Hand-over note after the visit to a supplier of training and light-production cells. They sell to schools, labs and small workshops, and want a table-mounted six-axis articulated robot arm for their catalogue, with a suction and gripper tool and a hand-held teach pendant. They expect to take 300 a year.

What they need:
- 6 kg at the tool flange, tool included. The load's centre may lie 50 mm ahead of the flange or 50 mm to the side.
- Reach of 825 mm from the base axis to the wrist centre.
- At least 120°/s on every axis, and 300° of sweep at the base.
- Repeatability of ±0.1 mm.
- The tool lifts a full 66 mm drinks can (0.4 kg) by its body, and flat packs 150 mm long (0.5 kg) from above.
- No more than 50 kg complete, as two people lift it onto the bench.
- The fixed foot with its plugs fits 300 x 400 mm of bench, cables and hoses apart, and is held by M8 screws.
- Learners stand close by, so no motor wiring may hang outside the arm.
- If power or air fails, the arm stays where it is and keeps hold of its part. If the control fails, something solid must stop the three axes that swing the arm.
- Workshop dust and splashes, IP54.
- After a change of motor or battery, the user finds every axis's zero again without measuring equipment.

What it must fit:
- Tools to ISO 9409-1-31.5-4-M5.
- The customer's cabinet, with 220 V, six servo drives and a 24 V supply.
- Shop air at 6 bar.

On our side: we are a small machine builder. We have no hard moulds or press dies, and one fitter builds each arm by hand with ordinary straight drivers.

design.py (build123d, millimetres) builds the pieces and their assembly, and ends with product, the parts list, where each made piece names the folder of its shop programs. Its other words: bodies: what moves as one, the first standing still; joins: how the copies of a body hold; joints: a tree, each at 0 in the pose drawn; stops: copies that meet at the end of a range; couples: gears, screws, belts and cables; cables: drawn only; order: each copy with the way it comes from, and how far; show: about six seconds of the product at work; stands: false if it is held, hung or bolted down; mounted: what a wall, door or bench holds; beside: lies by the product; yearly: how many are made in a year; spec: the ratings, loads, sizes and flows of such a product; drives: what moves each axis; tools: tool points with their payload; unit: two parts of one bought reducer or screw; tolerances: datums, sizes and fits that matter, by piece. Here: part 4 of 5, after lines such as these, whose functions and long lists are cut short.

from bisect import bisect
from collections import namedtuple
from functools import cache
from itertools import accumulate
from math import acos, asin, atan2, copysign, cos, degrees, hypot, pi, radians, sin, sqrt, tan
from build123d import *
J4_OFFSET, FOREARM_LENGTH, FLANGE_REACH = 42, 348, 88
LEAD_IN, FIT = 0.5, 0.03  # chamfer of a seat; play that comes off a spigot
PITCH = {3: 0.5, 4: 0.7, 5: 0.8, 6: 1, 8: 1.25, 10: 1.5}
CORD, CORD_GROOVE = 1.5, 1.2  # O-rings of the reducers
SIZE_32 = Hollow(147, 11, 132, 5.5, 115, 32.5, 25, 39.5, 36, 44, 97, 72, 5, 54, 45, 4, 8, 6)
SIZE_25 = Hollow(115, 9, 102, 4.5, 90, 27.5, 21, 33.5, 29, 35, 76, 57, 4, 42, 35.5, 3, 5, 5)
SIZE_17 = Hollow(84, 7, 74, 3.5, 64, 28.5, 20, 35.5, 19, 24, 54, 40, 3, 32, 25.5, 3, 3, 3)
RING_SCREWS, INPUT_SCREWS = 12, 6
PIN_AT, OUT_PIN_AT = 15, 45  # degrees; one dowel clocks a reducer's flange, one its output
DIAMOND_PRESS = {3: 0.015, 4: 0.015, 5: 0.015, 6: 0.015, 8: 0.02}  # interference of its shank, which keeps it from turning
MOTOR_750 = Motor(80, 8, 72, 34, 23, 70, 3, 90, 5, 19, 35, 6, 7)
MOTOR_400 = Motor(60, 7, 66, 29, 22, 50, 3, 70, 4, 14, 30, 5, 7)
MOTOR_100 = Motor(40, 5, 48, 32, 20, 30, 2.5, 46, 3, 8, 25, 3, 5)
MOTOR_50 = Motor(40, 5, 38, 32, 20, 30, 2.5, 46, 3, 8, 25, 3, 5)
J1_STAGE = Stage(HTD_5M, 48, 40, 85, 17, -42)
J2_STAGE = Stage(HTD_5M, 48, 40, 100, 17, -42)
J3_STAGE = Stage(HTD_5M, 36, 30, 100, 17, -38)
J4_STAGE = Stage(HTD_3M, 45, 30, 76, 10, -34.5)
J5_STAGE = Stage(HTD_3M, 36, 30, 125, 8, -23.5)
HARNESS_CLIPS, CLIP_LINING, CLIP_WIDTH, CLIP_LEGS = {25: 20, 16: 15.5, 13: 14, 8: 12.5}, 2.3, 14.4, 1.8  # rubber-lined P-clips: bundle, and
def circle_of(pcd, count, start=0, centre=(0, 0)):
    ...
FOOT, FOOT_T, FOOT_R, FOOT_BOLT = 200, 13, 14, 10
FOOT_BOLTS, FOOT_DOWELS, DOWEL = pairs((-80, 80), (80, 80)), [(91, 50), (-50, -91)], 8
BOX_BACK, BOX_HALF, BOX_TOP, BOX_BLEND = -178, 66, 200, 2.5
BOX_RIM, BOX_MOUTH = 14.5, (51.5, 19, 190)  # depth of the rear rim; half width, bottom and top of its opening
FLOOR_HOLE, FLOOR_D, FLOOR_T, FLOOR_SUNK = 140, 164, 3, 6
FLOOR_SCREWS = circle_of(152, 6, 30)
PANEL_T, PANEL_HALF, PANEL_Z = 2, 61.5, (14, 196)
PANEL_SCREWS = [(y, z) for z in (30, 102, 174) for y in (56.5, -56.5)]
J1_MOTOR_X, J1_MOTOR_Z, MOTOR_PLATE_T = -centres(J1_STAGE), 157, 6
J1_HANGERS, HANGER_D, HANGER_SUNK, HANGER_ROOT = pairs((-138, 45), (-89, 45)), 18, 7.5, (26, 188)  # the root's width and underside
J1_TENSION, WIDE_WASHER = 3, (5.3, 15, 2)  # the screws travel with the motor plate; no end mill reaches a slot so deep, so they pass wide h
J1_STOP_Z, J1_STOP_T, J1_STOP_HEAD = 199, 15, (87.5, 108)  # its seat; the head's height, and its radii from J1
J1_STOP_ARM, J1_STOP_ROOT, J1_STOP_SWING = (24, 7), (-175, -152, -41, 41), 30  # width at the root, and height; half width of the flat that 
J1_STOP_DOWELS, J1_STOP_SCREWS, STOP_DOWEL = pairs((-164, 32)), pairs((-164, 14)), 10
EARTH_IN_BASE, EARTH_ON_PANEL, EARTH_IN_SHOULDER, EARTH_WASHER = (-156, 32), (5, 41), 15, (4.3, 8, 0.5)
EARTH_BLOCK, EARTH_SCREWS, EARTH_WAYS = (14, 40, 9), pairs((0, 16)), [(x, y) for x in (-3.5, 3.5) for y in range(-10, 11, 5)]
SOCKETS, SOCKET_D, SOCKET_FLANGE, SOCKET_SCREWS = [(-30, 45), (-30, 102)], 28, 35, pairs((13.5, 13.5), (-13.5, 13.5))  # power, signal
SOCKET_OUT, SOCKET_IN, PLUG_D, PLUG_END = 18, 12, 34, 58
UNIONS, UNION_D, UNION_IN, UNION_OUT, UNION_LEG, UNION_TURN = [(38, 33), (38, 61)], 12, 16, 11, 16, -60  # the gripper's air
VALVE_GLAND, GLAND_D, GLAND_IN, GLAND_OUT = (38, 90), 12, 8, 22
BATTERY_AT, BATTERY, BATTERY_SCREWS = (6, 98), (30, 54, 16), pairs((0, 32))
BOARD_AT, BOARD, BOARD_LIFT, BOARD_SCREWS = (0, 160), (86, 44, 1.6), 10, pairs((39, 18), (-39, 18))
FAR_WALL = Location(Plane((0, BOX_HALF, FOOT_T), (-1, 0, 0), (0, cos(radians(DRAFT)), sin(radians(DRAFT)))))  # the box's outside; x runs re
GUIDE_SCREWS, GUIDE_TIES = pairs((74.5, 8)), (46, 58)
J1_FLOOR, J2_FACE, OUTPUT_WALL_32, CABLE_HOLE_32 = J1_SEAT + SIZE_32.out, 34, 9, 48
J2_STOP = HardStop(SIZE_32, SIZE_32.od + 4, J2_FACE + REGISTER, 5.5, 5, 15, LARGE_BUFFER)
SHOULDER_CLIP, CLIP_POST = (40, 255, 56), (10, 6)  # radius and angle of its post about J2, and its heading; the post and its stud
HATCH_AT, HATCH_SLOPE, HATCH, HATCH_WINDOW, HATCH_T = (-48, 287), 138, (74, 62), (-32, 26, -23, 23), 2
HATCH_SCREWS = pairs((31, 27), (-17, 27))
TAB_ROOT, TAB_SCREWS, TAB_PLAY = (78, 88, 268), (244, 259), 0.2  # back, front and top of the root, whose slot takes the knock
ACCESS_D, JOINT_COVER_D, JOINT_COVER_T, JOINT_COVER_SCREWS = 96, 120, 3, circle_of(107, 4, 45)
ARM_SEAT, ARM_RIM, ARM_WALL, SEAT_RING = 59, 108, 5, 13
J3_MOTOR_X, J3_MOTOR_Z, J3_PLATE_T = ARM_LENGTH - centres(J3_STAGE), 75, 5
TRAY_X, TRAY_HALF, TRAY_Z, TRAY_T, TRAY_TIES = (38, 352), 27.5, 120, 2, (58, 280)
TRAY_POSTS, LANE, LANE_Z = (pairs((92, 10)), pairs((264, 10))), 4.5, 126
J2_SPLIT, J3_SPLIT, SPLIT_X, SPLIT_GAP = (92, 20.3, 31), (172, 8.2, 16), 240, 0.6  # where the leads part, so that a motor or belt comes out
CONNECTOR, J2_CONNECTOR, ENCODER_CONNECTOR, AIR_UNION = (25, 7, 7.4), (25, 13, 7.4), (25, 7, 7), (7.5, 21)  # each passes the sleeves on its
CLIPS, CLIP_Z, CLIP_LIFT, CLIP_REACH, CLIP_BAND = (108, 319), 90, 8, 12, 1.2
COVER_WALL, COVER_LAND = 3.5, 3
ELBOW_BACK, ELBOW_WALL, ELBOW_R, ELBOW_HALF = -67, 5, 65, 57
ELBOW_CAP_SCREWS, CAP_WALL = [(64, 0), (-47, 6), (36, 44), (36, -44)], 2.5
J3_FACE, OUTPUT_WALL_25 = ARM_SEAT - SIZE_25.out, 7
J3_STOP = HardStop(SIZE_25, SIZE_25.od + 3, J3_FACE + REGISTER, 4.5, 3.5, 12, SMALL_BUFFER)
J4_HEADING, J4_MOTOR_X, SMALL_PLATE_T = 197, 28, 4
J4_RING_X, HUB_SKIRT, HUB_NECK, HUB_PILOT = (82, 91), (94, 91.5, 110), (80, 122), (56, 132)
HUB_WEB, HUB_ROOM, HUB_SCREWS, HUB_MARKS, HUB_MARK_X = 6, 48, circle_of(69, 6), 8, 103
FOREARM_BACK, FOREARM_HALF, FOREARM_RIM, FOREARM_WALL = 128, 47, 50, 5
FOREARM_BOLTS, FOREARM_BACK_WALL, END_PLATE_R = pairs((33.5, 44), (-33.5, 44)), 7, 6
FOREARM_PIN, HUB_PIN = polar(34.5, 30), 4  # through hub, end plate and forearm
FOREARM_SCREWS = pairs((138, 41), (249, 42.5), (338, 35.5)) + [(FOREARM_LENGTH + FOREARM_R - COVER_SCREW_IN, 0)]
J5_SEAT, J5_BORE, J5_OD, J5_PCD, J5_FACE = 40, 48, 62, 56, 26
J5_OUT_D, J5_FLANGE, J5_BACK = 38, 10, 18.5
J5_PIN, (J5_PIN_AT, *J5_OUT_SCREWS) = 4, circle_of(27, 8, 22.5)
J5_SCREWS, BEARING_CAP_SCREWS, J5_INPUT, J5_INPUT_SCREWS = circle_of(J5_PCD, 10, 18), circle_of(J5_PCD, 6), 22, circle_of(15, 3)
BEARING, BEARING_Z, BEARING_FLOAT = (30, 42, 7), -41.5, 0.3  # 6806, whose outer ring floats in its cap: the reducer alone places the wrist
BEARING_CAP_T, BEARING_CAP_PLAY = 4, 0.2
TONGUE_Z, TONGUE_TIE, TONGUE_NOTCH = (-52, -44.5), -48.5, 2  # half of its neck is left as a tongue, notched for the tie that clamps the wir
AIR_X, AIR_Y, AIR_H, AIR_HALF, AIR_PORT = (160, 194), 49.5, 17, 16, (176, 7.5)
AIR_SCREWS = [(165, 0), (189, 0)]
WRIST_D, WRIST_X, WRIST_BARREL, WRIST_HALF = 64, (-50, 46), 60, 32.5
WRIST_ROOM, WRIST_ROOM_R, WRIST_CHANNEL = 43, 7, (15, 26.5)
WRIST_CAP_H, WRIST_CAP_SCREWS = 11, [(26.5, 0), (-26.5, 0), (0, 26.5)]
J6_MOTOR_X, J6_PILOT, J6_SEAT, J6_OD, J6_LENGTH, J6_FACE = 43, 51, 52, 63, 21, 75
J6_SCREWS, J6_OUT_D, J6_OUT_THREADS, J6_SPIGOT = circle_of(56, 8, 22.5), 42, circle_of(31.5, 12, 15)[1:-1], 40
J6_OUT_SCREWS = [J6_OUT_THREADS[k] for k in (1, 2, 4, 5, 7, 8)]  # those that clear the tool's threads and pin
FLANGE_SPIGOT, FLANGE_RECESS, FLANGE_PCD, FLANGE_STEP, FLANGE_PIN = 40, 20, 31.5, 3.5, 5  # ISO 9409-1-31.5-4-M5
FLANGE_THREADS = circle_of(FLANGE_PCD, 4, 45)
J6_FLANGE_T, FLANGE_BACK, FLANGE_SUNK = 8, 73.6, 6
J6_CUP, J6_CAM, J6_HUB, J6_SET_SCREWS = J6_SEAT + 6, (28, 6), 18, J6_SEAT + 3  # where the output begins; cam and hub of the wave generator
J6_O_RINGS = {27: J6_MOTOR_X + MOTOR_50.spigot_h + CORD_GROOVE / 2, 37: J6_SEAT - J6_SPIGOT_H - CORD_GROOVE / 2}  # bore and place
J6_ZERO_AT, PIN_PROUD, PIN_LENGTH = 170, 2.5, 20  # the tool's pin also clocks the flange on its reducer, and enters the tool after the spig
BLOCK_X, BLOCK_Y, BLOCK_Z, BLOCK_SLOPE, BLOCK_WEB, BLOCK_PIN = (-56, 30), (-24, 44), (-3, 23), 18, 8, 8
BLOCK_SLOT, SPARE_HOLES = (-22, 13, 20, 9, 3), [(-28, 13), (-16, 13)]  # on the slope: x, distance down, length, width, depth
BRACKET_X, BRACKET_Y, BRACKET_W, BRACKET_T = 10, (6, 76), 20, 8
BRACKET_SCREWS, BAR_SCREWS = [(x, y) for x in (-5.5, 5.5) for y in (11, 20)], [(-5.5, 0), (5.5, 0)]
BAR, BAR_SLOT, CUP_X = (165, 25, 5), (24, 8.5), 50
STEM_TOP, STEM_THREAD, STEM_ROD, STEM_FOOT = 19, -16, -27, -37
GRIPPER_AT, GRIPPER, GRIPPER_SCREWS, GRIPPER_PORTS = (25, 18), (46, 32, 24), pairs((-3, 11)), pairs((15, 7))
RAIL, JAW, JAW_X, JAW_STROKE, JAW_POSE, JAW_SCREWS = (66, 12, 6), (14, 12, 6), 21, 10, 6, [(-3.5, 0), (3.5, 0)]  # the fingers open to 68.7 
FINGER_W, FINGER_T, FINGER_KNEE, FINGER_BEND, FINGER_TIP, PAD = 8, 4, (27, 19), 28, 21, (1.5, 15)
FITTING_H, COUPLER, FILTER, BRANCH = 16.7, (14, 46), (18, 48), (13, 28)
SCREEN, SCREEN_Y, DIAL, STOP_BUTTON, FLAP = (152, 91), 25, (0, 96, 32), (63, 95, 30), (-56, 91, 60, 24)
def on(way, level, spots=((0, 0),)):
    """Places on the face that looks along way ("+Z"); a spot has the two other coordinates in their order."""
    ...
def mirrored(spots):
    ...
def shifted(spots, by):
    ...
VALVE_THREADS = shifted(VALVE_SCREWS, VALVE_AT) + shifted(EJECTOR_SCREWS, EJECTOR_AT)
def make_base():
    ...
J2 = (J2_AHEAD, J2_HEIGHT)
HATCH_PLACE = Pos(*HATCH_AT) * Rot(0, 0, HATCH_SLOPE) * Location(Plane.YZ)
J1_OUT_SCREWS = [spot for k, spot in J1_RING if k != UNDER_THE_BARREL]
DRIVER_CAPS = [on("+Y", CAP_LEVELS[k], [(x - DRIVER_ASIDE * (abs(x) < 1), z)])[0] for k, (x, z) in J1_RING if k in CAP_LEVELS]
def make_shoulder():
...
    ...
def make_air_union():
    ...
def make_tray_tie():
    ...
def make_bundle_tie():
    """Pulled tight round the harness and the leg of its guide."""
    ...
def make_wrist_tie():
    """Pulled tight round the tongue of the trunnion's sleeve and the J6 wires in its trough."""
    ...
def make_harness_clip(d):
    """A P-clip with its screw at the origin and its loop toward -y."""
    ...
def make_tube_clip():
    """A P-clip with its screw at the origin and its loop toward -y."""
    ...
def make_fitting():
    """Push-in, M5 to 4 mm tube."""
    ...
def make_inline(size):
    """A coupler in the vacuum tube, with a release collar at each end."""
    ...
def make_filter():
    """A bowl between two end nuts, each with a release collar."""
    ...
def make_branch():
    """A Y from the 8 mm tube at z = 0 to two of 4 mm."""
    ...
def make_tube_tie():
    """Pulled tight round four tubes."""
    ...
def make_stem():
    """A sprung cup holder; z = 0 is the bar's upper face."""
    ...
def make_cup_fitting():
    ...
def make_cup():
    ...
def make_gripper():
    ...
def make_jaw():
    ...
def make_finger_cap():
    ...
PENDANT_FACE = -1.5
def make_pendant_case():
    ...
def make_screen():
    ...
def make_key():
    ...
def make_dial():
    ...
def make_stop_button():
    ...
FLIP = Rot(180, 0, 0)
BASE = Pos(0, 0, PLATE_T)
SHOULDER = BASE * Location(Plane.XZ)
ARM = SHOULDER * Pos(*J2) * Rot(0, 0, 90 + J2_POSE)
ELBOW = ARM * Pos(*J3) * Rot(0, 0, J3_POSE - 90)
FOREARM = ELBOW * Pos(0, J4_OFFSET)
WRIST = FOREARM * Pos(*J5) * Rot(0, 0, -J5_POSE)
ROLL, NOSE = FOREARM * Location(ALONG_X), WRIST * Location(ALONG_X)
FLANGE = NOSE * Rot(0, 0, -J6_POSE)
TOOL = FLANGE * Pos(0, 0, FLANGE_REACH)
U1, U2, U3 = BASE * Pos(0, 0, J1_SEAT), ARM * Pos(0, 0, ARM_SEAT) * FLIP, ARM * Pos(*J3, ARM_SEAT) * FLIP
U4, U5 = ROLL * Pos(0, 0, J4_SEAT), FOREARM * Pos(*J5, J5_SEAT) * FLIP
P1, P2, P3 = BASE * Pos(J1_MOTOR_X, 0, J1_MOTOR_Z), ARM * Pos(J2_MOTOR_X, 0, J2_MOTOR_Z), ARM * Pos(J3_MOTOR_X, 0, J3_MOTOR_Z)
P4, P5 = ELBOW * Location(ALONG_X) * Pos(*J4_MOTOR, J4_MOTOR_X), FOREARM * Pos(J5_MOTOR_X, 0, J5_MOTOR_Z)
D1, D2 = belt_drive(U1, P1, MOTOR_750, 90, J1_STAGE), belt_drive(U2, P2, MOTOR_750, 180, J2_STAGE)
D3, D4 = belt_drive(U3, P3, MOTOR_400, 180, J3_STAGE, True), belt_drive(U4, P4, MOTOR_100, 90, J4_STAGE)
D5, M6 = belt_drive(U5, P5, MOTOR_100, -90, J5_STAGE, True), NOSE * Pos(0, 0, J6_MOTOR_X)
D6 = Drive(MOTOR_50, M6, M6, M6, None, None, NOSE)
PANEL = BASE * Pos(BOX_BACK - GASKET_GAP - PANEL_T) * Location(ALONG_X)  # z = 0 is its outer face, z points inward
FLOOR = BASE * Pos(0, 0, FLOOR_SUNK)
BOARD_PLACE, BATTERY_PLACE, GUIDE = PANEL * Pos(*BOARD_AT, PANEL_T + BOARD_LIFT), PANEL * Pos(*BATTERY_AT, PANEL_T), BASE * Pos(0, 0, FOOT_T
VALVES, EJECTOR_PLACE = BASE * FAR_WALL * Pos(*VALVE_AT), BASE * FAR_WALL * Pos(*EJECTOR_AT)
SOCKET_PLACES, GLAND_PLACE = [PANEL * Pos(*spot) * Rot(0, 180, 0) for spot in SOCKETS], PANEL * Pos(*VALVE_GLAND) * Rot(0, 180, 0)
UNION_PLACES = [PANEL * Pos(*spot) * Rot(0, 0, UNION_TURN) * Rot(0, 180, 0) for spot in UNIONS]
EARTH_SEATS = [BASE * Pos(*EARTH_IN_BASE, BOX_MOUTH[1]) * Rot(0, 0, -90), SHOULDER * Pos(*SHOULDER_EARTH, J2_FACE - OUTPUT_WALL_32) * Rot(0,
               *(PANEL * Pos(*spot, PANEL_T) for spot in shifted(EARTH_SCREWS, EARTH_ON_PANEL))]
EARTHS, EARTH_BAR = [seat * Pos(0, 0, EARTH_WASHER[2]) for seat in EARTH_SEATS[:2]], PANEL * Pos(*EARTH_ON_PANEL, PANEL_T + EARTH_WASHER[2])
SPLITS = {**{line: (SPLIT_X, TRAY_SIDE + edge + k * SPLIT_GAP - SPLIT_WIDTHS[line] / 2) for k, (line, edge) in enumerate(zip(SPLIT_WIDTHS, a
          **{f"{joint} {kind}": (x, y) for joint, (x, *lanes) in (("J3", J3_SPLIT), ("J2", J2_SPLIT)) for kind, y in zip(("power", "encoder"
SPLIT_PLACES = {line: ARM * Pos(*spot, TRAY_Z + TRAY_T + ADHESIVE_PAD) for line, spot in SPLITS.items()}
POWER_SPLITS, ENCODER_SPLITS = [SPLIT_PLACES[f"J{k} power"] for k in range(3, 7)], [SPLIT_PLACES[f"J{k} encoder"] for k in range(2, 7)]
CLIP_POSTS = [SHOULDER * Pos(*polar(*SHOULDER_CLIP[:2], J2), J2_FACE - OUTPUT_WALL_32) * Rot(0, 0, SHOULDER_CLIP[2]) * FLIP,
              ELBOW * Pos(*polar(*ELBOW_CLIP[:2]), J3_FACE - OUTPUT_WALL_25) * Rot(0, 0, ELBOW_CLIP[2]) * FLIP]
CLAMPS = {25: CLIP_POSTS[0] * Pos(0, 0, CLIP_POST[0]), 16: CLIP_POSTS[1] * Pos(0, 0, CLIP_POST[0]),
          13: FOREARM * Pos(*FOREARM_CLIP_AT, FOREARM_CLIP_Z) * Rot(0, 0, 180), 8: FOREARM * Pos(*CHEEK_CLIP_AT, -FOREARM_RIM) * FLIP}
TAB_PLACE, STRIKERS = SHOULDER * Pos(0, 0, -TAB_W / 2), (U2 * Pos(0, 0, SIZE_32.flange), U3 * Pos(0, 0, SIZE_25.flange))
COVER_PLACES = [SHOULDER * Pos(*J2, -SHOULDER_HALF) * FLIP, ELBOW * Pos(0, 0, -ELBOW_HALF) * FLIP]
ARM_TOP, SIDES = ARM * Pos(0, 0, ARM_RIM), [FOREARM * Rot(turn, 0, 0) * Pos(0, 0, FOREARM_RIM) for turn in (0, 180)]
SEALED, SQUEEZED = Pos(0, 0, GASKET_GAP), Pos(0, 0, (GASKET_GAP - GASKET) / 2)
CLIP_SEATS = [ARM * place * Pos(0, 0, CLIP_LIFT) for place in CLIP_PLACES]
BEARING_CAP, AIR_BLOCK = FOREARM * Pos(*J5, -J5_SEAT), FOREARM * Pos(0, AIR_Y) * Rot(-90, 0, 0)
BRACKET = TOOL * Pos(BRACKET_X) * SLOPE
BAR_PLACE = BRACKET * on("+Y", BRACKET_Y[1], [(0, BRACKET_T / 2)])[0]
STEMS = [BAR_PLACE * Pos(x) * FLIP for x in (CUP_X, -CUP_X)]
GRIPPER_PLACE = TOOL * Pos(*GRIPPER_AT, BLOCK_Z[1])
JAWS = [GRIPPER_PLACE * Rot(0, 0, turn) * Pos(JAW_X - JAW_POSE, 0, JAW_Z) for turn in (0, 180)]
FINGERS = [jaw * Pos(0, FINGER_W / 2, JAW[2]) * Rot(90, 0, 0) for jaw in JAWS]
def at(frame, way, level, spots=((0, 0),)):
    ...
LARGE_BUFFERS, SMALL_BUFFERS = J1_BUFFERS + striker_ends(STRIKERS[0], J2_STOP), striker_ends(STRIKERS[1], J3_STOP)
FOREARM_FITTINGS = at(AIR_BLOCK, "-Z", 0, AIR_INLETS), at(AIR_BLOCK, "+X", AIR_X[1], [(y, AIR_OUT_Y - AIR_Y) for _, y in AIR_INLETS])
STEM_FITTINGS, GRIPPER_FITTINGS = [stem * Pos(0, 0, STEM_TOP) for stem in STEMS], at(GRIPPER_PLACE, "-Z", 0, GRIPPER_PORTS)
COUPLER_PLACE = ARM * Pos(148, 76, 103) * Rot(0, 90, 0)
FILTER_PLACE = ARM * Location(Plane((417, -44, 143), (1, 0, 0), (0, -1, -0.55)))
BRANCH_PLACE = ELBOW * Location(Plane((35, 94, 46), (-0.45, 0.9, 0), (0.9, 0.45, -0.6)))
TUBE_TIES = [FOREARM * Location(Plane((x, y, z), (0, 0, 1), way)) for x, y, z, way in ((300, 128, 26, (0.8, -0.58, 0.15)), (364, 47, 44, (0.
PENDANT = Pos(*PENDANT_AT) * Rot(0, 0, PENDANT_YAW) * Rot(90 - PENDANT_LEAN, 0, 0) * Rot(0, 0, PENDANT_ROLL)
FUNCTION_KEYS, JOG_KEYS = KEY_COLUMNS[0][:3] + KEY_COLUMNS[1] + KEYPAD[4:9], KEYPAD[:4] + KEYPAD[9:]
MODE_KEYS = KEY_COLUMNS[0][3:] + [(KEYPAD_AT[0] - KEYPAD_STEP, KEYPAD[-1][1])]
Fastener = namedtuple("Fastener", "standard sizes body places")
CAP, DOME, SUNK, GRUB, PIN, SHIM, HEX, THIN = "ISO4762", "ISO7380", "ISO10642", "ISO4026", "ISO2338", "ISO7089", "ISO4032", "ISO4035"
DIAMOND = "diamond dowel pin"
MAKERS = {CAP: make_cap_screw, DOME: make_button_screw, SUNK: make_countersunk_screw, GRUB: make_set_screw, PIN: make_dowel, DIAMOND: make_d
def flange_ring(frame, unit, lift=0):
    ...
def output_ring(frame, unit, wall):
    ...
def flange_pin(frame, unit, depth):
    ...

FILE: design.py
def striker_pin(frame, unit, shank):
    """Its round shank lies in the reducer's flange and the striker, its head in the casting."""
    return at(frame * Rot(0, 0, PIN_AT), "-Z", shank, [(unit.pcd / 2, 0)])


def output_pin(frame, unit, wall):
    """Its shank is pressed into the bare link, flush with the back of the wall, and its head slips into the output: no press force passes the reducer's bearing."""
    return at(frame * Rot(0, 0, OUT_PIN_AT), "-Z", unit.out + wall, [(unit.out_pcd / 2, 0)])


def wheel_ring(drive, wheel):
    return at(drive.input, "-Z", -wheel.end - wheel.grip, wheel.screws)


def motor_ring(drive):
    return at(drive.stator, "-Z", -drive.motor.flange, motor_screws(drive.motor))


def set_screw(drive, stage, length):
    return at(drive.pinion, "+X", key_top(drive.motor) + length, [(0, pinion_sizes(stage)[2])])


O2, O3 = SHOULDER * Pos(*J2, ARM_SEAT) * FLIP, ELBOW * Pos(0, 0, ARM_SEAT) * FLIP
FOOT_DOWEL_LINE = degrees(atan2(FOOT_DOWELS[0][1] - FOOT_DOWELS[1][1], FOOT_DOWELS[0][0] - FOOT_DOWELS[1][0]))
J5_PIN_LINE = degrees(atan2(J5_PIN_AT[1], J5_PIN_AT[0]))

FASTENERS = {name: Fastener(*row) for name, row in {
    "Foot bolt": (CAP, (10, 25), "base", at(BASE, "+Z", FOOT_T + WASHER[10][2], FOOT_BOLTS)),
    "Foot washer": (SHIM, (10,), "base", at(BASE, "+Z", FOOT_T, FOOT_BOLTS)),
    "Foot dowel": (PIN, (DOWEL, 20), "base", at(BASE, "+Z", -10, FOOT_DOWELS[:1])),
    "Foot diamond pin": (DIAMOND, (DOWEL, 20, 10), "base", at(BASE * Pos(*FOOT_DOWELS[1]) * Rot(0, 0, FOOT_DOWEL_LINE), "+Z", -10)),
    "Floor screw": (DOME, (4, 8), "base", at(FLOOR, "-Z", -FLOOR_T, FLOOR_SCREWS)),
    "Board post screw": (DOME, (3, 6), "base", at(PANEL, "-Z", 0, shifted(BOARD_SCREWS, BOARD_AT))),
    "Board screw": (DOME, (3, 5), "base", at(BOARD_PLACE, "+Z", BOARD[2], BOARD_SCREWS)),
    "Valve screw": (CAP, (3, 8), "base", at(BASE * FAR_WALL, "+Z", 3, VALVE_THREADS)),
    "Guide screw": (SUNK, (4, 12), "base", at(FLOOR, "-Z", 0, GUIDE_SCREWS)),
    "Panel screw": (DOME, (4, 8), "base", at(PANEL, "-Z", 0, PANEL_SCREWS)),
    "Socket screw": (DOME, (3, 10), "base", at(PANEL, "-Z", -3, PANEL_NUTS)),
    "Socket nut": (HEX, (3,), "base", at(PANEL, "+Z", PANEL_T, PANEL_NUTS)),
    "Battery screw": (DOME, (3, 10), "base", at(PANEL, "-Z", 0, shifted(BATTERY_SCREWS, BATTERY_AT))),
    "Battery nut": (HEX, (3,), "base", at(BATTERY_PLACE, "+Z", 3, BATTERY_SCREWS)),
    "Union nut": (THIN, (UNION_D, 1), "base", at(PANEL, "+Z", PANEL_T, UNIONS)),
    "Gland nut": (THIN, (GLAND_D, 1.5), "base", at(PANEL, "+Z", PANEL_T, [VALVE_GLAND])),
    "Panel earth screw": (DOME, (4, 8), "base", at(PANEL, "-Z", 0, shifted(EARTH_SCREWS, EARTH_ON_PANEL))),
    "Base earth screw": (DOME, (4, 8), "base", at(EARTHS[0], "+Z", TERMINAL[1])),
    "J1 stop dowel": (PIN, (STOP_DOWEL, 16), "base", at(BASE, "+Z", BOX_MOUTH[2], J1_STOP_DOWELS)),
    "J1 stop screw": (SUNK, (6, 16), "base", at(BASE, "+Z", J1_STOP_Z + J1_STOP_ARM[1], J1_STOP_SCREWS)),
    "J1 flange screw": (CAP, (5, 20), "base", flange_ring(U1, SIZE_32)),
    "J1 flange pin": (DIAMOND, (SIZE_32.pin, 20, 10), "base", flange_pin(U1, SIZE_32, 10)),
    "J1 motor screw": (CAP, (5, 14), "base", motor_ring(D1)),
    "J1 plate screw": (CAP, (5, 40), "base", at(BASE, "+Z", BOX_TOP - HANGER_SUNK + WIDE_WASHER[2], J1_HANGERS)),
    "J1 pulley screw": (CAP, (4, 10), "J1 input", wheel_ring(D1, WHEEL_32)),
    "J1 set screw": (GRUB, (5, 8), "J1 rotor", set_screw(D1, J1_STAGE, 8)),
    "J1 output screw": (CAP, (5, 16), "shoulder", at(SHOULDER, "+Y", J1_FLOOR + OUTPUT_WALL_32, J1_OUT_SCREWS)),
    "J1 output pin": (DIAMOND, (SIZE_32.out_pin, 16, 8), "shoulder", output_pin(U1, SIZE_32, OUTPUT_WALL_32)),
    "Tab screw": (CAP, (6, 16), "shoulder", at(SHOULDER, "+X", TAB_ROOT[1] - TAB_SUNK, [(y, 0) for y in TAB_SCREWS])),
    "Hatch screw": (DOME, (3, 8), "shoulder", at(SHOULDER * HATCH_PLACE, "+Z", HATCH_T, HATCH_SCREWS)),
    "J2 cover screw": (DOME, (4, 8), "shoulder", at(COVER_PLACES[0], "+Z", JOINT_COVER_T, JOINT_COVER_SCREWS)),
    "Shoulder earth screw": (CAP, (4, 8), "shoulder", at(EARTHS[1], "+Z", TERMINAL[1])),
    "J2 output screw": (CAP, (5, 16), "shoulder", output_ring(O2, SIZE_32, OUTPUT_WALL_32)),
    "J2 output pin": (DIAMOND, (SIZE_32.out_pin, 16, 8), "shoulder", output_pin(O2, SIZE_32, OUTPUT_WALL_32)),
    "Shoulder clip screw": (DOME, (5, 8), "shoulder", at(CLAMPS[25], "+Z", CLIP_LEGS)),
    "J2 flange screw": (CAP, (5, 20), "arm", flange_ring(U2, SIZE_32)[2:]),
    "J2 striker screw": (CAP, (5, 30), "arm", flange_ring(U2, SIZE_32, J2_STOP.thick - 5)[:2]),
    "J2 flange pin": (DIAMOND, (SIZE_32.pin, 32, 10), "arm", striker_pin(U2, SIZE_32, 22)),
    "J2 motor screw": (CAP, (5, 14), "arm", motor_ring(D2)),
    "J2 plate screw": (CAP, (5, 16), "arm", at(P2, "+Z", MOTOR_PLATE_T + WASHER[5][2], J2_EARS)),
    "J2 plate washer": (SHIM, (5,), "arm", at(P2, "+Z", MOTOR_PLATE_T, J2_EARS)),
    "J2 pulley screw": (CAP, (4, 10), "J2 input", wheel_ring(D2, WHEEL_32)),
    "J2 set screw": (GRUB, (5, 8), "J2 rotor", set_screw(D2, J2_STAGE, 8)),
    "J3 flange screw": (CAP, (4, 20), "arm", flange_ring(U3, SIZE_25)[2:]),
    "J3 striker screw": (CAP, (4, 25), "arm", flange_ring(U3, SIZE_25, J3_STOP.thick - 4)[:2]),
    "J3 flange pin": (DIAMOND, (SIZE_25.pin, 24, 7), "arm", striker_pin(U3, SIZE_25, 17)),
    "J3 motor screw": (CAP, (4, 12), "arm", motor_ring(D3)),
    "J3 plate screw": (CAP, (4, 12), "arm", at(P3, "+Z", J3_PLATE_T + WASHER[4][2], J3_EARS)),
    "J3 plate washer": (SHIM, (4,), "arm", at(P3, "+Z", J3_PLATE_T, J3_EARS)),
    "J3 pulley screw": (CAP, (3, 10), "J3 input", wheel_ring(D3, WHEEL_25)),
    "J3 set screw": (GRUB, (5, 8), "J3 rotor", set_screw(D3, J3_STAGE, 8)),
    "Tray screw": (DOME, (3, 8), "arm", at(ARM, "+Z", TRAY_Z + TRAY_T, TRAY_POSTS[0] + TRAY_POSTS[1])),
    "Arm cover screw": (CAP, (3, 10), "arm", at(ARM_TOP * SEALED, "+Z", COVER_LAND, ARM_SCREWS)),
    "Clip screw": (DOME, (4, 16), "arm", [seat * Pos(0, 0, 2 * CLIP_BAND) for seat in CLIP_SEATS]),
    "J3 output screw": (CAP, (4, 12), "elbow", output_ring(O3, SIZE_25, OUTPUT_WALL_25)),
    "J3 output pin": (DIAMOND, (SIZE_25.out_pin, 12, 5), "elbow", output_pin(O3, SIZE_25, OUTPUT_WALL_25)),
    "Elbow clip screw": (DOME, (5, 8), "elbow", at(CLAMPS[16], "+Z", CLIP_LEGS)),
    "J3 cover screw": (DOME, (4, 8), "elbow", at(COVER_PLACES[1], "+Z", JOINT_COVER_T, JOINT_COVER_SCREWS)),
    "Elbow cap screw": (CAP, (3, 8), "elbow", at(ELBOW, "-X", ELBOW_BACK - COVER_LAND, ELBOW_CAP_SCREWS)),
    "J4 flange screw": (CAP, (3, 20), "elbow", flange_ring(U4, SIZE_17, J4_RING_X[1] - J4_RING_X[0] - RING_SUNK)),
    "J4 flange pin": (DIAMOND, (SIZE_17.pin, 16, 11), "elbow", flange_pin(U4, SIZE_17, 5)),
    "J4 motor screw": (CAP, (3, 8), "elbow", motor_ring(D4)),
    "J4 plate screw": (CAP, (4, 12), "elbow", at(P4, "-Z", -WASHER[4][2], J4_EARS)),
    "J4 plate washer": (SHIM, (4,), "elbow", at(P4, "-Z", 0, J4_EARS)),
    "J4 pulley screw": (CAP, (3, 8), "J4 input", wheel_ring(D4, WHEEL_17)),
    "J4 set screw": (GRUB, (4, 5), "J4 rotor", set_screw(D4, J4_STAGE, 5)),
    "J4 output screw": (CAP, (3, 10), "forearm", output_ring(U4, SIZE_17, HUB_WEB)),
    "J4 output pin": (DIAMOND, (SIZE_17.out_pin, 10, 5), "forearm", output_pin(U4, SIZE_17, HUB_WEB)),
    "Hub pin": (PIN, (HUB_PIN, 16), "forearm", at(ROLL, "+Z", HUB_NECK[1] - 6.5, [FOREARM_PIN])),
    "Forearm clip screw": (DOME, (5, 8), "forearm", at(CLAMPS[13], "+Z", CLIP_LEGS)),
    "Cheek clip screw": (DOME, (5, 8), "forearm", at(CLAMPS[8], "+Z", CLIP_LEGS)),
    "End plate screw": (SUNK, (4, 12), "forearm", at(ROLL, "+Z", FOREARM_BACK, HUB_SCREWS)),
    "Forearm screw": (CAP, (5, 16), "forearm", at(ROLL, "-Z", HUB_NECK[1], FOREARM_BOLTS)),
    "Air block screw": (CAP, (3, 20), "forearm", at(AIR_BLOCK, "+Z", AIR_H - AIR_SUNK, AIR_SCREWS)),
    "Near cover screw": (CAP, (3, 10), "forearm", at(SIDES[0] * SEALED, "+Z", COVER_LAND, FOREARM_SCREWS)),
    "Far cover screw": (CAP, (3, 10), "forearm", at(SIDES[1] * SEALED, "+Z", COVER_LAND, FOREARM_SCREWS)),
    "J5 flange screw": (CAP, (3, 16), "forearm", at(U5, "-Z", -J5_FLANGE, J5_SCREWS)),
    "Bearing cap screw": (CAP, (3, 10), "forearm", at(BEARING_CAP, "-Z", -BEARING_CAP_T, BEARING_CAP_SCREWS)),
    "J5 motor screw": (CAP, (3, 8), "forearm", motor_ring(D5)),
    "J5 plate screw": (CAP, (3, 10), "forearm", at(P5, "+Z", SMALL_PLATE_T + WASHER[3][2], J5_EARS)),
    "J5 plate washer": (SHIM, (3,), "forearm", at(P5, "+Z", SMALL_PLATE_T, J5_EARS)),
    "J5 pulley screw": (CAP, (3, 8), "J5 input", wheel_ring(D5, WHEEL_J5)),
    "J5 set screw": (GRUB, (4, 5), "J5 rotor", set_screw(D5, J5_STAGE, 5)),
    "J5 output screw": (SUNK, (4, 10), "wrist", at(WRIST, "-Z", WRIST_ROOM / 2, J5_OUT_SCREWS)),
    "J5 output pin": (DIAMOND, (J5_PIN, 10, 6), "wrist", at(WRIST * Pos(*J5_PIN_AT) * Rot(0, 0, J5_PIN_LINE), "+Z", WRIST_ROOM / 2)),
    "Wrist cap screw": (CAP, (3, 8), "wrist", at(WRIST, "-X", WRIST_X[0] - COVER_LAND, WRIST_CAP_SCREWS)),
    "J6 motor screw": (CAP, (3, 12), "wrist", motor_ring(D6)),
    "J6 set screw": (GRUB, (3, 4), "J6 rotor", [NOSE * hole * Pos(0, 0, tip + 4 - J6_HUB / 2) for hole, tip in zip(J6_SET_HOLES, (key_top(MOTOR_50), MOTOR_50.shaft / 2))]),
    "J6 flange screw": (CAP, (3, 20), "wrist", at(NOSE, "+Z", J6_SEAT + J6_FLANGE_T, J6_SCREWS)),
    "J6 output screw": (CAP, (3, 12), "flange", at(FLANGE, "+Z", FLANGE_REACH - FLANGE_SUNK, J6_OUT_SCREWS)),
    "Tool pin": (PIN, (FLANGE_PIN, PIN_LENGTH), "flange", at(FLANGE, "+Z", FLANGE_REACH + PIN_PROUD - PIN_LENGTH, [(FLANGE_PCD / 2, 0)])),
    "Tool screw": (CAP, (5, 16), "flange", at(TOOL, "+Z", BLOCK_WEB, FLANGE_THREADS)),
    "Bracket screw": (CAP, (4, 14), "flange", at(BRACKET, "+Z", BRACKET_T, BRACKET_SCREWS)),
    "Spare screw": (CAP, (4, 5), "flange", [TOOL * SLOPE * Pos(-SPARE_HOLES[1][0], SPARE_HOLES[1][1], -BLOCK_SLOT[4])]),  # parked in the slot for a second bracket
    "Bar screw": (CAP, (4, 12), "flange", at(BAR_PLACE, "+Z", BAR[2], BAR_SCREWS)),
    "Lower stem nut": (THIN, (8, 1), "flange", [stem * Pos(0, 0, -BAR[2] - NUT[8][1]) for stem in STEMS]),
    "Upper stem nut": (THIN, (8, 1), "flange", STEMS),
    "Gripper screw": (CAP, (4, 30), "flange", at(GRIPPER_PLACE, "+Z", GRIPPER[2], GRIPPER_SCREWS)),
    "Right finger screw": (CAP, (3, 10), "right jaw", at(JAWS[0], "+Z", JAW[2] + FINGER_T + 1, JAW_SCREWS)),
    "Left finger screw": (CAP, (3, 10), "left jaw", at(JAWS[1], "+Z", JAW[2] + FINGER_T + 1, JAW_SCREWS)),
    "Right knee screw": (DOME, (3, 8), "right jaw", at(FINGERS[0], "+Z", FINGER_W, [FINGER_KNEE])),
    "Left knee screw": (DOME, (3, 8), "left jaw", at(FINGERS[1], "+Z", FINGER_W, [FINGER_KNEE])),
}.items()}


@cache
def standard_part(standard, sizes):
    return MAKERS[standard](*sizes)


def fitted(name):
    standard, sizes, _, places = FASTENERS[name]
    return [place * standard_part(standard, sizes) for place in places]


if __name__ == "__main__":
    housing_32, output_32, input_32 = make_hollow_housing(SIZE_32), make_hollow_output(SIZE_32), make_hollow_input(SIZE_32)
    pulley_32, sleeve_32, o_ring_32, joint_cover = make_pulley_32(), make_sleeve_32(), make_o_ring(SIZE_32.body), make_joint_cover()
    stator_750, brake_750, encoder_750, rotor_750 = (make(MOTOR_750) for make in (make_stator, make_brake, make_encoder, make_rotor))
    stator_100, brake_100, encoder_100, rotor_100 = (make(MOTOR_100) for make in (make_stator, make_brake, make_encoder, make_rotor))
    pinion_750, pinion_100 = make_motor_pulley(J1_STAGE, MOTOR_750), make_motor_pulley(J4_STAGE, MOTOR_100)
    forearm_cover, forearm_gasket, fitting, key = make_forearm_cover(), make_forearm_gasket(), make_fitting(), make_key()
    socket, plug, union, tray_tie, tube_tie = make_socket(), make_plug(), make_union(), make_tray_tie(), make_tube_tie()
    board_post, short_post, long_post, clip_post = make_standoff(3, BOARD_LIFT), make_standoff(3, 32, 6), make_standoff(3, 40, 6), make_standoff(5, *CLIP_POST)
    tube_clip, clip_spacer, stem, cup_fitting, cup = make_tube_clip(), make_tube(4.2, 8, CLIP_LIFT), make_stem(), make_cup_fitting(), make_cup()
    vent_plug, ring_terminal, earth_washer, air_union = make_vent_plug(), make_ring_terminal(), make_tube(*EARTH_WASHER), make_air_union()
    large_buffer, small_buffer, sealing_cap, bundle_tie = make_large_buffer(), make_small_buffer(), make_sealing_cap(), make_bundle_tie()
    lead_socket, lead_plug, encoder_socket, encoder_plug = (make_harness_connector(size, is_plug) for size in (CONNECTOR, ENCODER_CONNECTOR) for is_plug in (False, True))
    jaw, finger, finger_tip, finger_cap = make_jaw(), make_finger(), make_finger_tip(), make_finger_cap()
    wide_washer, in_groove = make_tube(*WIDE_WASHER), Pos(0, 0, -CORD_GROOVE / 2)
    assembly = Compound(children=[
        Location() * make_mounting_plate(),  # Mounting plate-1
        BASE * make_base(),  # Base-1
        FLOOR * Pos(0, 0, -FLOOR_T) * make_floor_plate(),  # Floor plate-1
        *[place * board_post for place in at(PANEL, "+Z", PANEL_T, shifted(BOARD_SCREWS, BOARD_AT))],  # Board post
        BOARD_PLACE * make_junction_board(),  # Junction board-1
        VALVES * make_valves(),  # Valve block-1
        EJECTOR_PLACE * make_ejector(),  # Ejector-1
        GUIDE * make_harness_guide(),  # Harness guide-1
        *[BASE * Pos(0, 0, z) * bundle_tie for z in GUIDE_TIES],  # Bundle tie
        PANEL * make_rear_panel(),  # Rear panel-1
        PANEL * Pos(0, 0, PANEL_T) * SQUEEZED * make_panel_gasket(),  # Panel gasket-1
        SOCKET_PLACES[0] * socket,  # Power socket-1
        SOCKET_PLACES[1] * socket,  # Signal socket-1
        SOCKET_PLACES[0] * plug,  # Power plug-1
        SOCKET_PLACES[1] * plug,  # Signal plug-1
        *[place * union for place in UNION_PLACES],  # Bulkhead elbow
        GLAND_PLACE * make_gland(),  # Cable gland-1
        BATTERY_PLACE * make_battery(),  # Encoder battery-1
        *[place * vent_plug for place in at(BASE, "+Z", FOOT_T, J1_HANGERS[:2])],  # Vent plug
        *[place * ring_terminal for place in EARTHS],  # Earth terminal
        *[place * earth_washer for place in EARTH_SEATS],  # Earth washer
        EARTH_BAR * make_earth_block(),  # Earth block-1
        BASE * Pos(0, 0, J1_STOP_Z) * make_j1_stop(),  # J1 stop-1
        *[place * large_buffer for place in LARGE_BUFFERS],  # Large buffer
        *[place * small_buffer for place in SMALL_BUFFERS],  # Small buffer
        U1 * in_groove * o_ring_32,  # O-ring 115-1
        U1 * housing_32,  # J1 reducer housing-1
        U1 * output_32,  # J1 reducer output-1
        D1.input * input_32,  # J1 reducer input-1
        D1.input * pulley_32,  # Pulley 48-1
        D1.belt * make_belt(J1_STAGE),  # J1 belt-1
        P1 * make_j1_motor_plate(),  # J1 motor plate-1
        *[place * wide_washer for place in at(BASE, "+Z", BOX_TOP - HANGER_SUNK, J1_HANGERS)],  # J1 plate washer
        D1.stator * stator_750,  # Stator 750 W-1
        D1.stator * brake_750,  # Brake 750 W-1
        D1.stator * encoder_750,  # Encoder 750 W-1
        D1.rotor * rotor_750,  # Rotor 750 W-1
        D1.pinion * pinion_750,  # Motor pulley 19-1
        U1 * Pos(0, 0, SIZE_32.out) * sleeve_32,  # Cable sleeve 34-1
        SHOULDER * make_shoulder(),  # Shoulder-1
        TAB_PLACE * make_stop_tab(),  # Stop tab-1
        SHOULDER * HATCH_PLACE * make_hatch(),  # Hatch-1
        *[SHOULDER * place * sealing_cap for place in DRIVER_CAPS],  # Sealing cap

        *[place * clip_post for place in CLIP_POSTS],  # Clip post
        CLAMPS[25] * make_harness_clip(25),  # Harness clip 25-1
        *[place * joint_cover for place in COVER_PLACES],  # Joint cover
        O2 * Pos(0, 0, SIZE_32.out) * sleeve_32,  # Cable sleeve 34-2
        O2 * output_32,  # J2 reducer output-1
        U2 * housing_32,  # J2 reducer housing-1
        D2.input * input_32,  # J2 reducer input-1
        U2 * in_groove * o_ring_32,  # O-ring 115-2
        STRIKERS[0] * make_j2_striker(),  # J2 striker-1
        ARM * make_upper_arm(),  # Upper arm-1
        D2.input * pulley_32,  # Pulley 48-2
        D2.belt * make_belt(J2_STAGE),  # J2 belt-1
        P2 * make_j2_motor_plate(),  # J2 motor plate-1
        D2.stator * stator_750,  # Stator 750 W-2
        D2.stator * brake_750,  # Brake 750 W-2
        D2.stator * encoder_750,  # Encoder 750 W-2
        D2.rotor * rotor_750,  # Rotor 750 W-2
        D2.pinion * pinion_750,  # Motor pulley 19-2
        U3 * in_groove * make_o_ring(SIZE_25.body),  # O-ring 90-1
        U3 * make_hollow_housing(SIZE_25),  # J3 reducer housing-1
        O3 * make_hollow_output(SIZE_25),  # J3 reducer output-1
        D3.input * make_hollow_input(SIZE_25),  # J3 reducer input-1
        STRIKERS[1] * make_j3_striker(),  # J3 striker-1
        D3.input * make_pulley_25(),  # Pulley 36-1
        D3.belt * make_belt(J3_STAGE),  # J3 belt-1
        P3 * make_j3_motor_plate(),  # J3 motor plate-1
        D3.stator * make_stator(MOTOR_400),  # Stator 400 W-1
        D3.stator * make_brake(MOTOR_400),  # Brake 400 W-1
        D3.stator * make_encoder(MOTOR_400),  # Encoder 400 W-1
        D3.rotor * make_rotor(MOTOR_400),  # Rotor 400 W-1
        D3.pinion * make_motor_pulley(J3_STAGE, MOTOR_400),  # Motor pulley 14-1
        *[place * short_post for place in at(P2, "+Z", MOTOR_PLATE_T, J2_TRAY_POSTS)],  # Short tray post
        *[place * long_post for place in at(P3, "+Z", J3_PLATE_T, J3_TRAY_POSTS)],  # Long tray post
        ARM * Pos(0, 0, TRAY_Z) * make_cable_tray(),  # Cable tray-1
        *[ARM * Pos(x, 0, TRAY_Z) * tray_tie for x in TRAY_TIES],  # Harness tie
        *[place * lead_socket for place in POWER_SPLITS],  # Harness socket
        *[place * lead_plug for place in POWER_SPLITS],  # Harness plug
        SPLIT_PLACES["J2 power"] * make_harness_connector(J2_CONNECTOR, False),  # J2 lead socket-1
        SPLIT_PLACES["J2 power"] * make_harness_connector(J2_CONNECTOR, True),  # J2 lead plug-1
        *[place * encoder_socket for place in ENCODER_SPLITS],  # Encoder socket
        *[place * encoder_plug for place in ENCODER_SPLITS],  # Encoder plug
        *[place * air_union for place in at(ARM, "+X", SPLIT_X - AIR_UNION[1] / 2, [(SPLITS[line][1], LANE_Z) for line in ("close", "open")])],  # Air union
        ARM_TOP * SQUEEZED * make_arm_gasket(),  # Arm gasket-1
        ARM_TOP * SEALED * make_arm_cover(),  # Arm cover-1
        *[ARM * place * clip_spacer for place in CLIP_PLACES],  # Clip spacer
        *[place * tube_clip for place in CLIP_SEATS],  # Tube clip
        COUPLER_PLACE * make_inline(COUPLER),  # Tube coupler-1
        FILTER_PLACE * make_filter(),  # Vacuum filter-1
        O3 * Pos(0, 0, SIZE_25.out) * make_sleeve_25(),  # Cable sleeve 27-1
        ELBOW * make_elbow(),  # Elbow-1
        ELBOW * make_elbow_cap(),  # Elbow cap-1
        CLAMPS[16] * make_harness_clip(16),  # Harness clip 16-1
        BRANCH_PLACE * make_branch(),  # Tube branch-1
        U4 * in_groove * make_o_ring(SIZE_17.body),  # O-ring 64-1
        U4 * make_hollow_housing(SIZE_17),  # J4 reducer housing-1
        U4 * make_hollow_output(SIZE_17),  # J4 reducer output-1
        D4.input * make_hollow_input(SIZE_17),  # J4 reducer input-1
        D4.input * make_pulley_17(),  # Pulley 45-1
        D4.belt * make_belt(J4_STAGE),  # J4 belt-1
        P4 * make_j4_motor_plate(),  # J4 motor plate-1
        D4.stator * stator_100,  # Stator 100 W-1
        D4.stator * brake_100,  # Brake 100 W-1
        D4.stator * encoder_100,  # Encoder 100 W-1
        D4.rotor * rotor_100,  # Rotor 100 W-1
        D4.pinion * pinion_100,  # Motor pulley 8-1
        ROLL * make_j4_ring(),  # J4 ring-1
        U4 * Pos(0, 0, SIZE_17.out) * make_sleeve_17(),  # Cable sleeve 17-1
        ROLL * make_j4_hub(),  # J4 hub-1
        ROLL * Pos(0, 0, HUB_NECK[1]) * make_end_plate(),  # End plate-1
        FOREARM * make_forearm(),  # Forearm-1
        CLAMPS[13] * make_harness_clip(13),  # Harness clip 13-1
        CLAMPS[8] * make_harness_clip(8),  # Harness clip 8-1
        *[place * SQUEEZED * forearm_gasket for place in SIDES],  # Forearm gasket
        *[place * SEALED * forearm_cover for place in SIDES],  # Forearm cover
        AIR_BLOCK * make_air_block(),  # Air block-1
        *[place * fitting for place in (*FOREARM_FITTINGS[0], *FOREARM_FITTINGS[1], *STEM_FITTINGS, *GRIPPER_FITTINGS)],  # Push-in fitting
        *[place * tube_tie for place in TUBE_TIES],  # Tube tie
        U5 * make_j5_housing(),  # J5 reducer housing-1
        WRIST * Pos(0, 0, J5_SEAT) * FLIP * make_j5_output(),  # J5 reducer output-1
        D5.input * make_j5_input(),  # J5 reducer input-1
        D5.input * make_wrist_pulley(),  # Wrist pulley-1
        D5.belt * make_belt(J5_STAGE),  # J5 belt-1
        P5 * make_j5_motor_plate(),  # J5 motor plate-1
        D5.stator * stator_100,  # Stator 100 W-2
        D5.stator * brake_100,  # Brake 100 W-2
        D5.stator * encoder_100,  # Encoder 100 W-2
        D5.rotor * rotor_100,  # Rotor 100 W-2
        D5.pinion * pinion_100,  # Motor pulley 8-2
        BEARING_CAP * make_bearing_cap(),  # Bearing cap-1
        WRIST * make_trunnion(),  # Trunnion-1
        WRIST * make_trunnion_sleeve(),  # Trunnion sleeve-1
        WRIST * Pos(0, 0, TONGUE_TIE) * make_wrist_tie(),  # Wrist tie-1
        WRIST * Pos(0, 0, BEARING_Z) * make_bearing_ring(False),  # Bearing inner ring-1
        WRIST * Pos(0, 0, BEARING_Z) * make_bearing_ring(True),  # Bearing outer ring-1
        WRIST * make_wrist(),  # Wrist-1
        NOSE * Pos(0, 0, WRIST_X[0]) * make_wrist_cap(),  # Wrist cap-1
        NOSE * make_j6_adapter(),  # J6 adapter-1
        NOSE * Pos(0, 0, J6_O_RINGS[27]) * make_o_ring(27),  # O-ring 27-1
        NOSE * Pos(0, 0, J6_O_RINGS[37]) * make_o_ring(37),  # O-ring 37-1
        M6 * make_stator(MOTOR_50),  # Stator 50 W-1
        M6 * make_brake(MOTOR_50),  # Brake 50 W-1
        M6 * make_encoder(MOTOR_50),  # Encoder 50 W-1
        M6 * make_rotor(MOTOR_50),  # Rotor 50 W-1
        NOSE * make_j6_housing(),  # J6 reducer housing-1
        NOSE * make_j6_wave_generator(),  # J6 wave generator-1
        FLANGE * make_j6_output(),  # J6 reducer output-1
        FLANGE * make_tool_flange(),  # Tool flange-1
        TOOL * make_tool_block(),  # Tool block-1
        BRACKET * make_bar_bracket(),  # Bar bracket-1
        BAR_PLACE * make_cup_bar(),  # Cup bar-1
        *[place * stem for place in STEMS],  # Cup stem
        *[place * Pos(0, 0, STEM_FOOT) * cup_fitting for place in STEMS],  # Cup fitting
        *[place * Pos(0, 0, STEM_FOOT) * cup for place in STEMS],  # Suction cup
        GRIPPER_PLACE * make_gripper(),  # Gripper-1
        *[place * jaw for place in JAWS],  # Gripper jaw
        *[place * finger for place in FINGERS],  # Finger
        *[place * FINGER_END * finger_tip for place in FINGERS],  # Finger tip
        *[place * FINGER_END * Pos(0, PAD[0]) * finger_cap for place in FINGERS],  # Finger cap
        PENDANT * make_pendant_case(),  # Pendant case-1
        PENDANT * Pos(0, SCREEN_Y, PENDANT_FACE) * make_screen(),  # Pendant screen-1
        PENDANT * Pos(*DIAL[:2], PENDANT_FACE) * make_dial(),  # Pendant dial-1
        PENDANT * Pos(*STOP_BUTTON[:2], PENDANT_FACE) * make_stop_button(),  # Emergency stop-1
        *[place * key for place in at(PENDANT, "+Z", PENDANT_FACE, FUNCTION_KEYS)],  # Function key
        *[place * key for place in at(PENDANT, "+Z", PENDANT_FACE, MODE_KEYS)],  # Mode key
        *[place * key for place in at(PENDANT, "+Z", PENDANT_FACE, JOG_KEYS)],  # Jog key
        *fitted("Foot bolt"),  # Foot bolt
        *fitted("Foot washer"),  # Foot washer
        *fitted("Foot dowel"),  # Foot dowel
        *fitted("Foot diamond pin"),  # Foot diamond pin
        *fitted("Floor screw"),  # Floor screw
        *fitted("Board post screw"),  # Board post screw
        *fitted("Board screw"),  # Board screw
        *fitted("Valve screw"),  # Valve screw
        *fitted("Guide screw"),  # Guide screw
        *fitted("Panel screw"),  # Panel screw
        *fitted("Socket screw"),  # Socket screw
        *fitted("Socket nut"),  # Socket nut
        *fitted("Battery screw"),  # Battery screw
        *fitted("Battery nut"),  # Battery nut
        *fitted("Union nut"),  # Union nut
        *fitted("Gland nut"),  # Gland nut
        *fitted("Panel earth screw"),  # Panel earth screw
        *fitted("Base earth screw"),  # Base earth screw
        *fitted("J1 stop dowel"),  # J1 stop dowel
        *fitted("J1 stop screw"),  # J1 stop screw
        *fitted("J1 flange screw"),  # J1 flange screw
        *fitted("J1 flange pin"),  # J1 flange pin
        *fitted("J1 motor screw"),  # J1 motor screw
        *fitted("J1 plate screw"),  # J1 plate screw
        *fitted("J1 pulley screw"),  # J1 pulley screw
        *fitted("J1 set screw"),  # J1 set screw
        *fitted("J1 output screw"),  # J1 output screw
        *fitted("J1 output pin"),  # J1 output pin
        *fitted("Tab screw"),  # Tab screw
        *fitted("Hatch screw"),  # Hatch screw
        *fitted("J2 cover screw"),  # J2 cover screw
        *fitted("Shoulder earth screw"),  # Shoulder earth screw
        *fitted("J2 output screw"),  # J2 output screw
        *fitted("J2 output pin"),  # J2 output pin
        *fitted("Shoulder clip screw"),  # Shoulder clip screw
        *fitted("J2 flange screw"),  # J2 flange screw
        *fitted("J2 striker screw"),  # J2 striker screw
        *fitted("J2 flange pin"),  # J2 flange pin
        *fitted("J2 motor screw"),  # J2 motor screw
        *fitted("J2 plate screw"),  # J2 plate screw
        *fitted("J2 plate washer"),  # J2 plate washer
        *fitted("J2 pulley screw"),  # J2 pulley screw
        *fitted("J2 set screw"),  # J2 set screw
        *fitted("J3 flange screw"),  # J3 flange screw
        *fitted("J3 striker screw"),  # J3 striker screw
        *fitted("J3 flange pin"),  # J3 flange pin
        *fitted("J3 motor screw"),  # J3 motor screw
        *fitted("J3 plate screw"),  # J3 plate screw
        *fitted("J3 plate washer"),  # J3 plate washer
        *fitted("J3 pulley screw"),  # J3 pulley screw
        *fitted("J3 set screw"),  # J3 set screw
        *fitted("Tray screw"),  # Tray screw
        *fitted("Arm cover screw"),  # Arm cover screw
        *fitted("Clip screw"),  # Clip screw
        *fitted("J3 output screw"),  # J3 output screw
        *fitted("J3 output pin"),  # J3 output pin
        *fitted("Elbow clip screw"),  # Elbow clip screw
        *fitted("J3 cover screw"),  # J3 cover screw
        *fitted("Elbow cap screw"),  # Elbow cap screw
        *fitted("J4 flange screw"),  # J4 flange screw
        *fitted("J4 flange pin"),  # J4 flange pin
        *fitted("J4 motor screw"),  # J4 motor screw
        *fitted("J4 plate screw"),  # J4 plate screw
        *fitted("J4 plate washer"),  # J4 plate washer
        *fitted("J4 pulley screw"),  # J4 pulley screw
        *fitted("J4 set screw"),  # J4 set screw
        *fitted("J4 output screw"),  # J4 output screw
        *fitted("J4 output pin"),  # J4 output pin
        *fitted("Hub pin"),  # Hub pin
        *fitted("Forearm clip screw"),  # Forearm clip screw
        *fitted("Cheek clip screw"),  # Cheek clip screw
        *fitted("End plate screw"),  # End plate screw
        *fitted("Forearm screw"),  # Forearm screw
        *fitted("Air block screw"),  # Air block screw
        *fitted("Near cover screw"),  # Near cover screw
        *fitted("Far cover screw"),  # Far cover screw
        *fitted("J5 flange screw"),  # J5 flange screw
        *fitted("Bearing cap screw"),  # Bearing cap screw
        *fitted("J5 motor screw"),  # J5 motor screw
        *fitted("J5 plate screw"),  # J5 plate screw
        *fitted("J5 plate washer"),  # J5 plate washer
        *fitted("J5 pulley screw"),  # J5 pulley screw
        *fitted("J5 set screw"),  # J5 set screw
        *fitted("J5 output screw"),  # J5 output screw
        *fitted("J5 output pin"),  # J5 output pin
        *fitted("Wrist cap screw"),  # Wrist cap screw
        *fitted("J6 motor screw"),  # J6 motor screw
        *fitted("J6 set screw"),  # J6 set screw
        *fitted("J6 flange screw"),  # J6 flange screw
        *fitted("J6 output screw"),  # J6 output screw
        *fitted("Tool pin"),  # Tool pin
        *fitted("Tool screw"),  # Tool screw
        *fitted("Bracket screw"),  # Bracket screw
        *fitted("Spare screw"),  # Spare screw
        *fitted("Bar screw"),  # Bar screw
        *fitted("Lower stem nut"),  # Lower stem nut
        *fitted("Upper stem nut"),  # Upper stem nut
        *fitted("Gripper screw"),  # Gripper screw
        *fitted("Right finger screw"),  # Right finger screw
        *fitted("Left finger screw"),  # Left finger screw
        *fitted("Right knee screw"),  # Right knee screw
        *fitted("Left knee screw"),  # Left knee screw
    ])


# ======== Pieces
WHITE, BLUE, BRIGHT = "white paint", "#8fb0dc paint", "aluminium"
CAST, BAR_ALLOY, SHEET_ALLOY = "aluminium A356", "aluminium 6061-T6", "aluminium 5052-H32"
MADE = {
    (CAST, WHITE): ["Base", "Shoulder", "Upper arm", "Elbow", "Forearm", "Wrist"],
    (CAST, BLUE): ["Arm cover", "Forearm cover"],
    ("PA12", WHITE): ["Elbow cap", "Wrist cap"],
    (BAR_ALLOY, WHITE): ["J4 ring", "J4 hub", "End plate", "Air block", "J6 adapter"],
    (BAR_ALLOY, BRIGHT): ["Mounting plate", "J1 motor plate", "J2 motor plate", "J3 motor plate", "J4 motor plate", "J5 motor plate", "Pulley 48", "Pulley 36", "Pulley 45", "Wrist pulley",
                          "Trunnion", "Bearing cap", "Tool block", "Bar bracket", "Cup bar"],
    ("aluminium 7075-T6", BRIGHT): ["Finger", "Finger tip"],
    ("steel C45", "blackened steel"): ["J2 striker", "J3 striker"],
    ("steel C45", WHITE): ["Stop tab"],
    ("structural steel S355", WHITE): ["J1 stop"],
    (SHEET_ALLOY, WHITE): ["Rear panel", "Hatch", "Joint cover"],
    (SHEET_ALLOY, BRIGHT): ["Floor plate", "Harness guide", "Cable tray"],
    ("stainless steel 303", "stainless steel"): ["Tool flange"],
    ("acetal (POM)", "white plastic"): ["Cable sleeve 34", "Cable sleeve 27", "Cable sleeve 17", "Trunnion sleeve"],
    ("rubber EPDM", "light grey rubber"): ["Arm gasket", "Forearm gasket", "Panel gasket"],
    ("rubber NBR", "light grey rubber"): ["Large buffer", "Small buffer"],
    ("FR4", "green plastic"): ["Junction board"],
}


def xyz(vector):
    return [round(v, 4) for v in vector]


def threads(places, m, depth, pitch=0, male=False):
    return [{"male": male, "d": m, "pitch": pitch or PITCH[m], "from": xyz(place.position), "to": xyz((place * Pos(0, 0, -depth)).position)} for place in places]


def bought(name, material, finish, grams, *tapped_holes, **more):
    return {"bought": name, "material": material, "finish": finish, "grams": grams, **({"threads": sum(tapped_holes, [])} if tapped_holes else {}), **more}


def servo(watts, torque, motor, grams, option=""):
    name = f"AC servo motor {watts} W, 220 V, {torque} N m, {motor.frame} mm frame, with {option}24 V brake and 17-bit absolute encoder"
    shares = (("Stator", "electrical steel", "black paint", 0.52), ("Brake", "steel", "black paint", 0.24), ("Encoder", "aluminium", "dark red paint", 0.06), ("Rotor", "steel", "bright steel", 0.18))
    return {f"{part} {watts} W": bought(name, material, finish, round(share * grams)) for part, material, finish, share in shares}


def hollow(joint, size, ratio, torque, unit, grams):
    name = f"hollow-shaft strain wave reducer, size {size}, ratio {ratio}, {torque} N m, bore {unit.bore}, with crossed roller bearing and seals"
    return {f"{joint} reducer housing": bought(name, "alloy steel", "grey steel", grams[0]),
            f"{joint} reducer output": bought(name, "bearing steel", "bright steel", grams[1], threads(on("+Z", unit.out, circle_of(unit.out_pcd, RING_SCREWS)), unit.screw, 2 * unit.screw)),
            f"{joint} reducer input": bought(name, "alloy steel", "bright steel", grams[2], threads(on("-Z", -unit.end, circle_of(unit.in_pcd, INPUT_SCREWS)), unit.in_screw, 5.5))}


def belt(stage, grams):
    pitch, width = stage.belt[:2]
    return bought(f"timing belt round-tooth {pitch} mm, {width} wide, endless, {pitch * stage.teeth} long, {stage.teeth} teeth", "rubber", "black rubber", grams)


def pinion(stage, motor, grams):
    _, hub, screw_z = pinion_sizes(stage)
    return bought(f"flanged timing pulley HTD {stage.belt.pitch}M, {stage.pinion} teeth, {stage.belt.width} mm belt, keyed bore {motor.shaft}", "aluminium", BRIGHT, grams,
                  threads(on("+X", hub, [(0, screw_z)]), stage.belt.set_screw, hub - key_top(motor) - 0.2))


def diamond_pin(d, length, head):
    return bought(f"{DIAMOND} {d} x {length}, hardened and ground, shank {d + DIAMOND_PRESS[d]:g}, head {d - FIT:g} x {head}", "bearing steel", "bright steel", round(0.0055 * d * d * length, 1))


def designation(standard, sizes):
    return f"{standard} {'' if standard == PIN else 'M'}{'x'.join(map(str, sizes))}"


J5_UNIT, J6_UNIT = "strain wave reducer, compact unit 17, 80 to 1, 22 N m, with crossed roller bearing and seals", "strain wave reducer, unit 14, 50 to 1, 5.4 N m, with crossed roller bearing and output seal"
TEACH_PENDANT, AIR_GRIPPER = "teach pendant, 7 inch, 24 V, with two-channel emergency stop and enabling switch", "parallel gripper, double-acting air cylinder, bore 16, stroke 20, 34 N"
CUP, BALL_BEARING = "vacuum suction cup 20 mm, flat, nitrile, M5 male, 11 N", "ball bearing 6806-2RS, 30 x 42 x 7"
CONNECTORS = {"Harness": ("wire-to-wire connector pair, 3 mm pitch, 2 x 2 pins, 600 V, 8.5 A, keyed and latching, for U, V, W and earth", 1.2),
              "J2 lead": ("wire-to-wire connector pair, 3 mm pitch, 2 x 4 pins, 600 V, 17 A on two pins each, keyed and latching, for U, V, W and earth", 2.2),
              "Encoder": ("wire-to-wire connector pair, 1.5 mm pitch, 2 x 4 pins, 60 V, 2 A, screened, keyed and latching, for encoder and brake", 1)}
POWER_POLES = "32 contacts of 1 mm in a sealed insert (size 20, arrangement 18-32), 600 V, 7.5 A each, key N, for 18 phases and earth"
SIGNAL_POLES = "32 contacts of 1 mm in a sealed insert (size 20, arrangement 18-32), used at 24 V, 7.5 A each, key W, for encoders, screens, brakes and valves"
BRIGHT_SCREWS = ("J1 stop screw", "Forearm screw", "Bracket screw", "Spare screw", "Bar screw", "Right knee screw", "Left knee screw")
SHELL = threads(on("+Z", SOCKET_OUT), SOCKET_D, 14, 1, True), threads(on("-Z", 8), SOCKET_D, SOCKET_OUT - 8, 1)
PIECES = {
    **{name: {"folder": name.lower().replace(" ", "_"), "material": material, "finish": finish} for (material, finish), names in MADE.items() for name in names},
    **{name: {"bought": designation(*fastener[:2]), **({"finish": "zinc steel"} if name in BRIGHT_SCREWS else {})} for name, fastener in FASTENERS.items() if fastener.standard != DIAMOND},
    **{name: diamond_pin(*fastener.sizes) for name, fastener in FASTENERS.items() if fastener.standard == DIAMOND},
    **servo(750, 2.39, MOTOR_750, 3000), **servo(400, 1.27, MOTOR_400, 1550), **servo(100, 0.32, MOTOR_100, 620), **servo(50, 0.16, MOTOR_50, 500, "oil seal on the shaft, "),
    **hollow("J1", 32, 80, 118, SIZE_32, (3060, 900, 400)), **hollow("J2", 32, 100, 137, SIZE_32, (3060, 900, 400)),
    **hollow("J3", 25, 100, 67, SIZE_25, (1428, 420, 190)), **hollow("J4", 17, 50, 16, SIZE_17, (680, 200, 120)),
    "J5 reducer housing": bought(J5_UNIT, "alloy steel", "grey steel", 330),
    "J5 reducer output": bought(J5_UNIT, "bearing steel", "bright steel", 110, threads(on("+Z", J5_OUT, mirrored(J5_OUT_SCREWS)), 4, 8)),
    "J5 reducer input": bought(J5_UNIT, "alloy steel", "bright steel", 40, threads(on("-Z", -WHEEL_J5.end, J5_INPUT_SCREWS), 3, 7)),
    "J6 reducer housing": bought(J6_UNIT, "alloy steel", "blackened steel", 260),
    "J6 reducer output": bought(J6_UNIT, "bearing steel", "bright steel", 130, threads(on("+Z", J6_FACE, J6_OUT_THREADS), 3, 7)),
    "J6 wave generator": bought(J6_UNIT, "alloy steel", "bright steel", 35, threads(J6_SET_HOLES, 3, J6_HUB / 2 - key_top(MOTOR_50) - 0.2)),
    "J1 belt": belt(J1_STAGE, 26), "J2 belt": belt(J2_STAGE, 30), "J3 belt": belt(J3_STAGE, 30), "J4 belt": belt(J4_STAGE, 4), "J5 belt": belt(J5_STAGE, 6),
    "Motor pulley 19": pinion(J1_STAGE, MOTOR_750, 165), "Motor pulley 14": pinion(J3_STAGE, MOTOR_400, 92), "Motor pulley 8": pinion(J4_STAGE, MOTOR_100, 21),
    **{f"O-ring {bore}": {"bought": f"ORING {bore}x{CORD}"} for bore in (SIZE_32.body, SIZE_25.body, SIZE_17.body, *J6_O_RINGS)},
    "Bearing inner ring": bought(BALL_BEARING, "bearing steel", "bright steel", 10), "Bearing outer ring": bought(BALL_BEARING, "bearing steel", "bright steel", 16),
    "Vent plug": bought("push-in vent plug with membrane, for a 16 mm hole, IP54", "rubber", "black rubber", 1.5),
    "Earth terminal": bought("bare ring terminal 2.5 mm2, M4", "copper, tinned", "tin", 1.2),
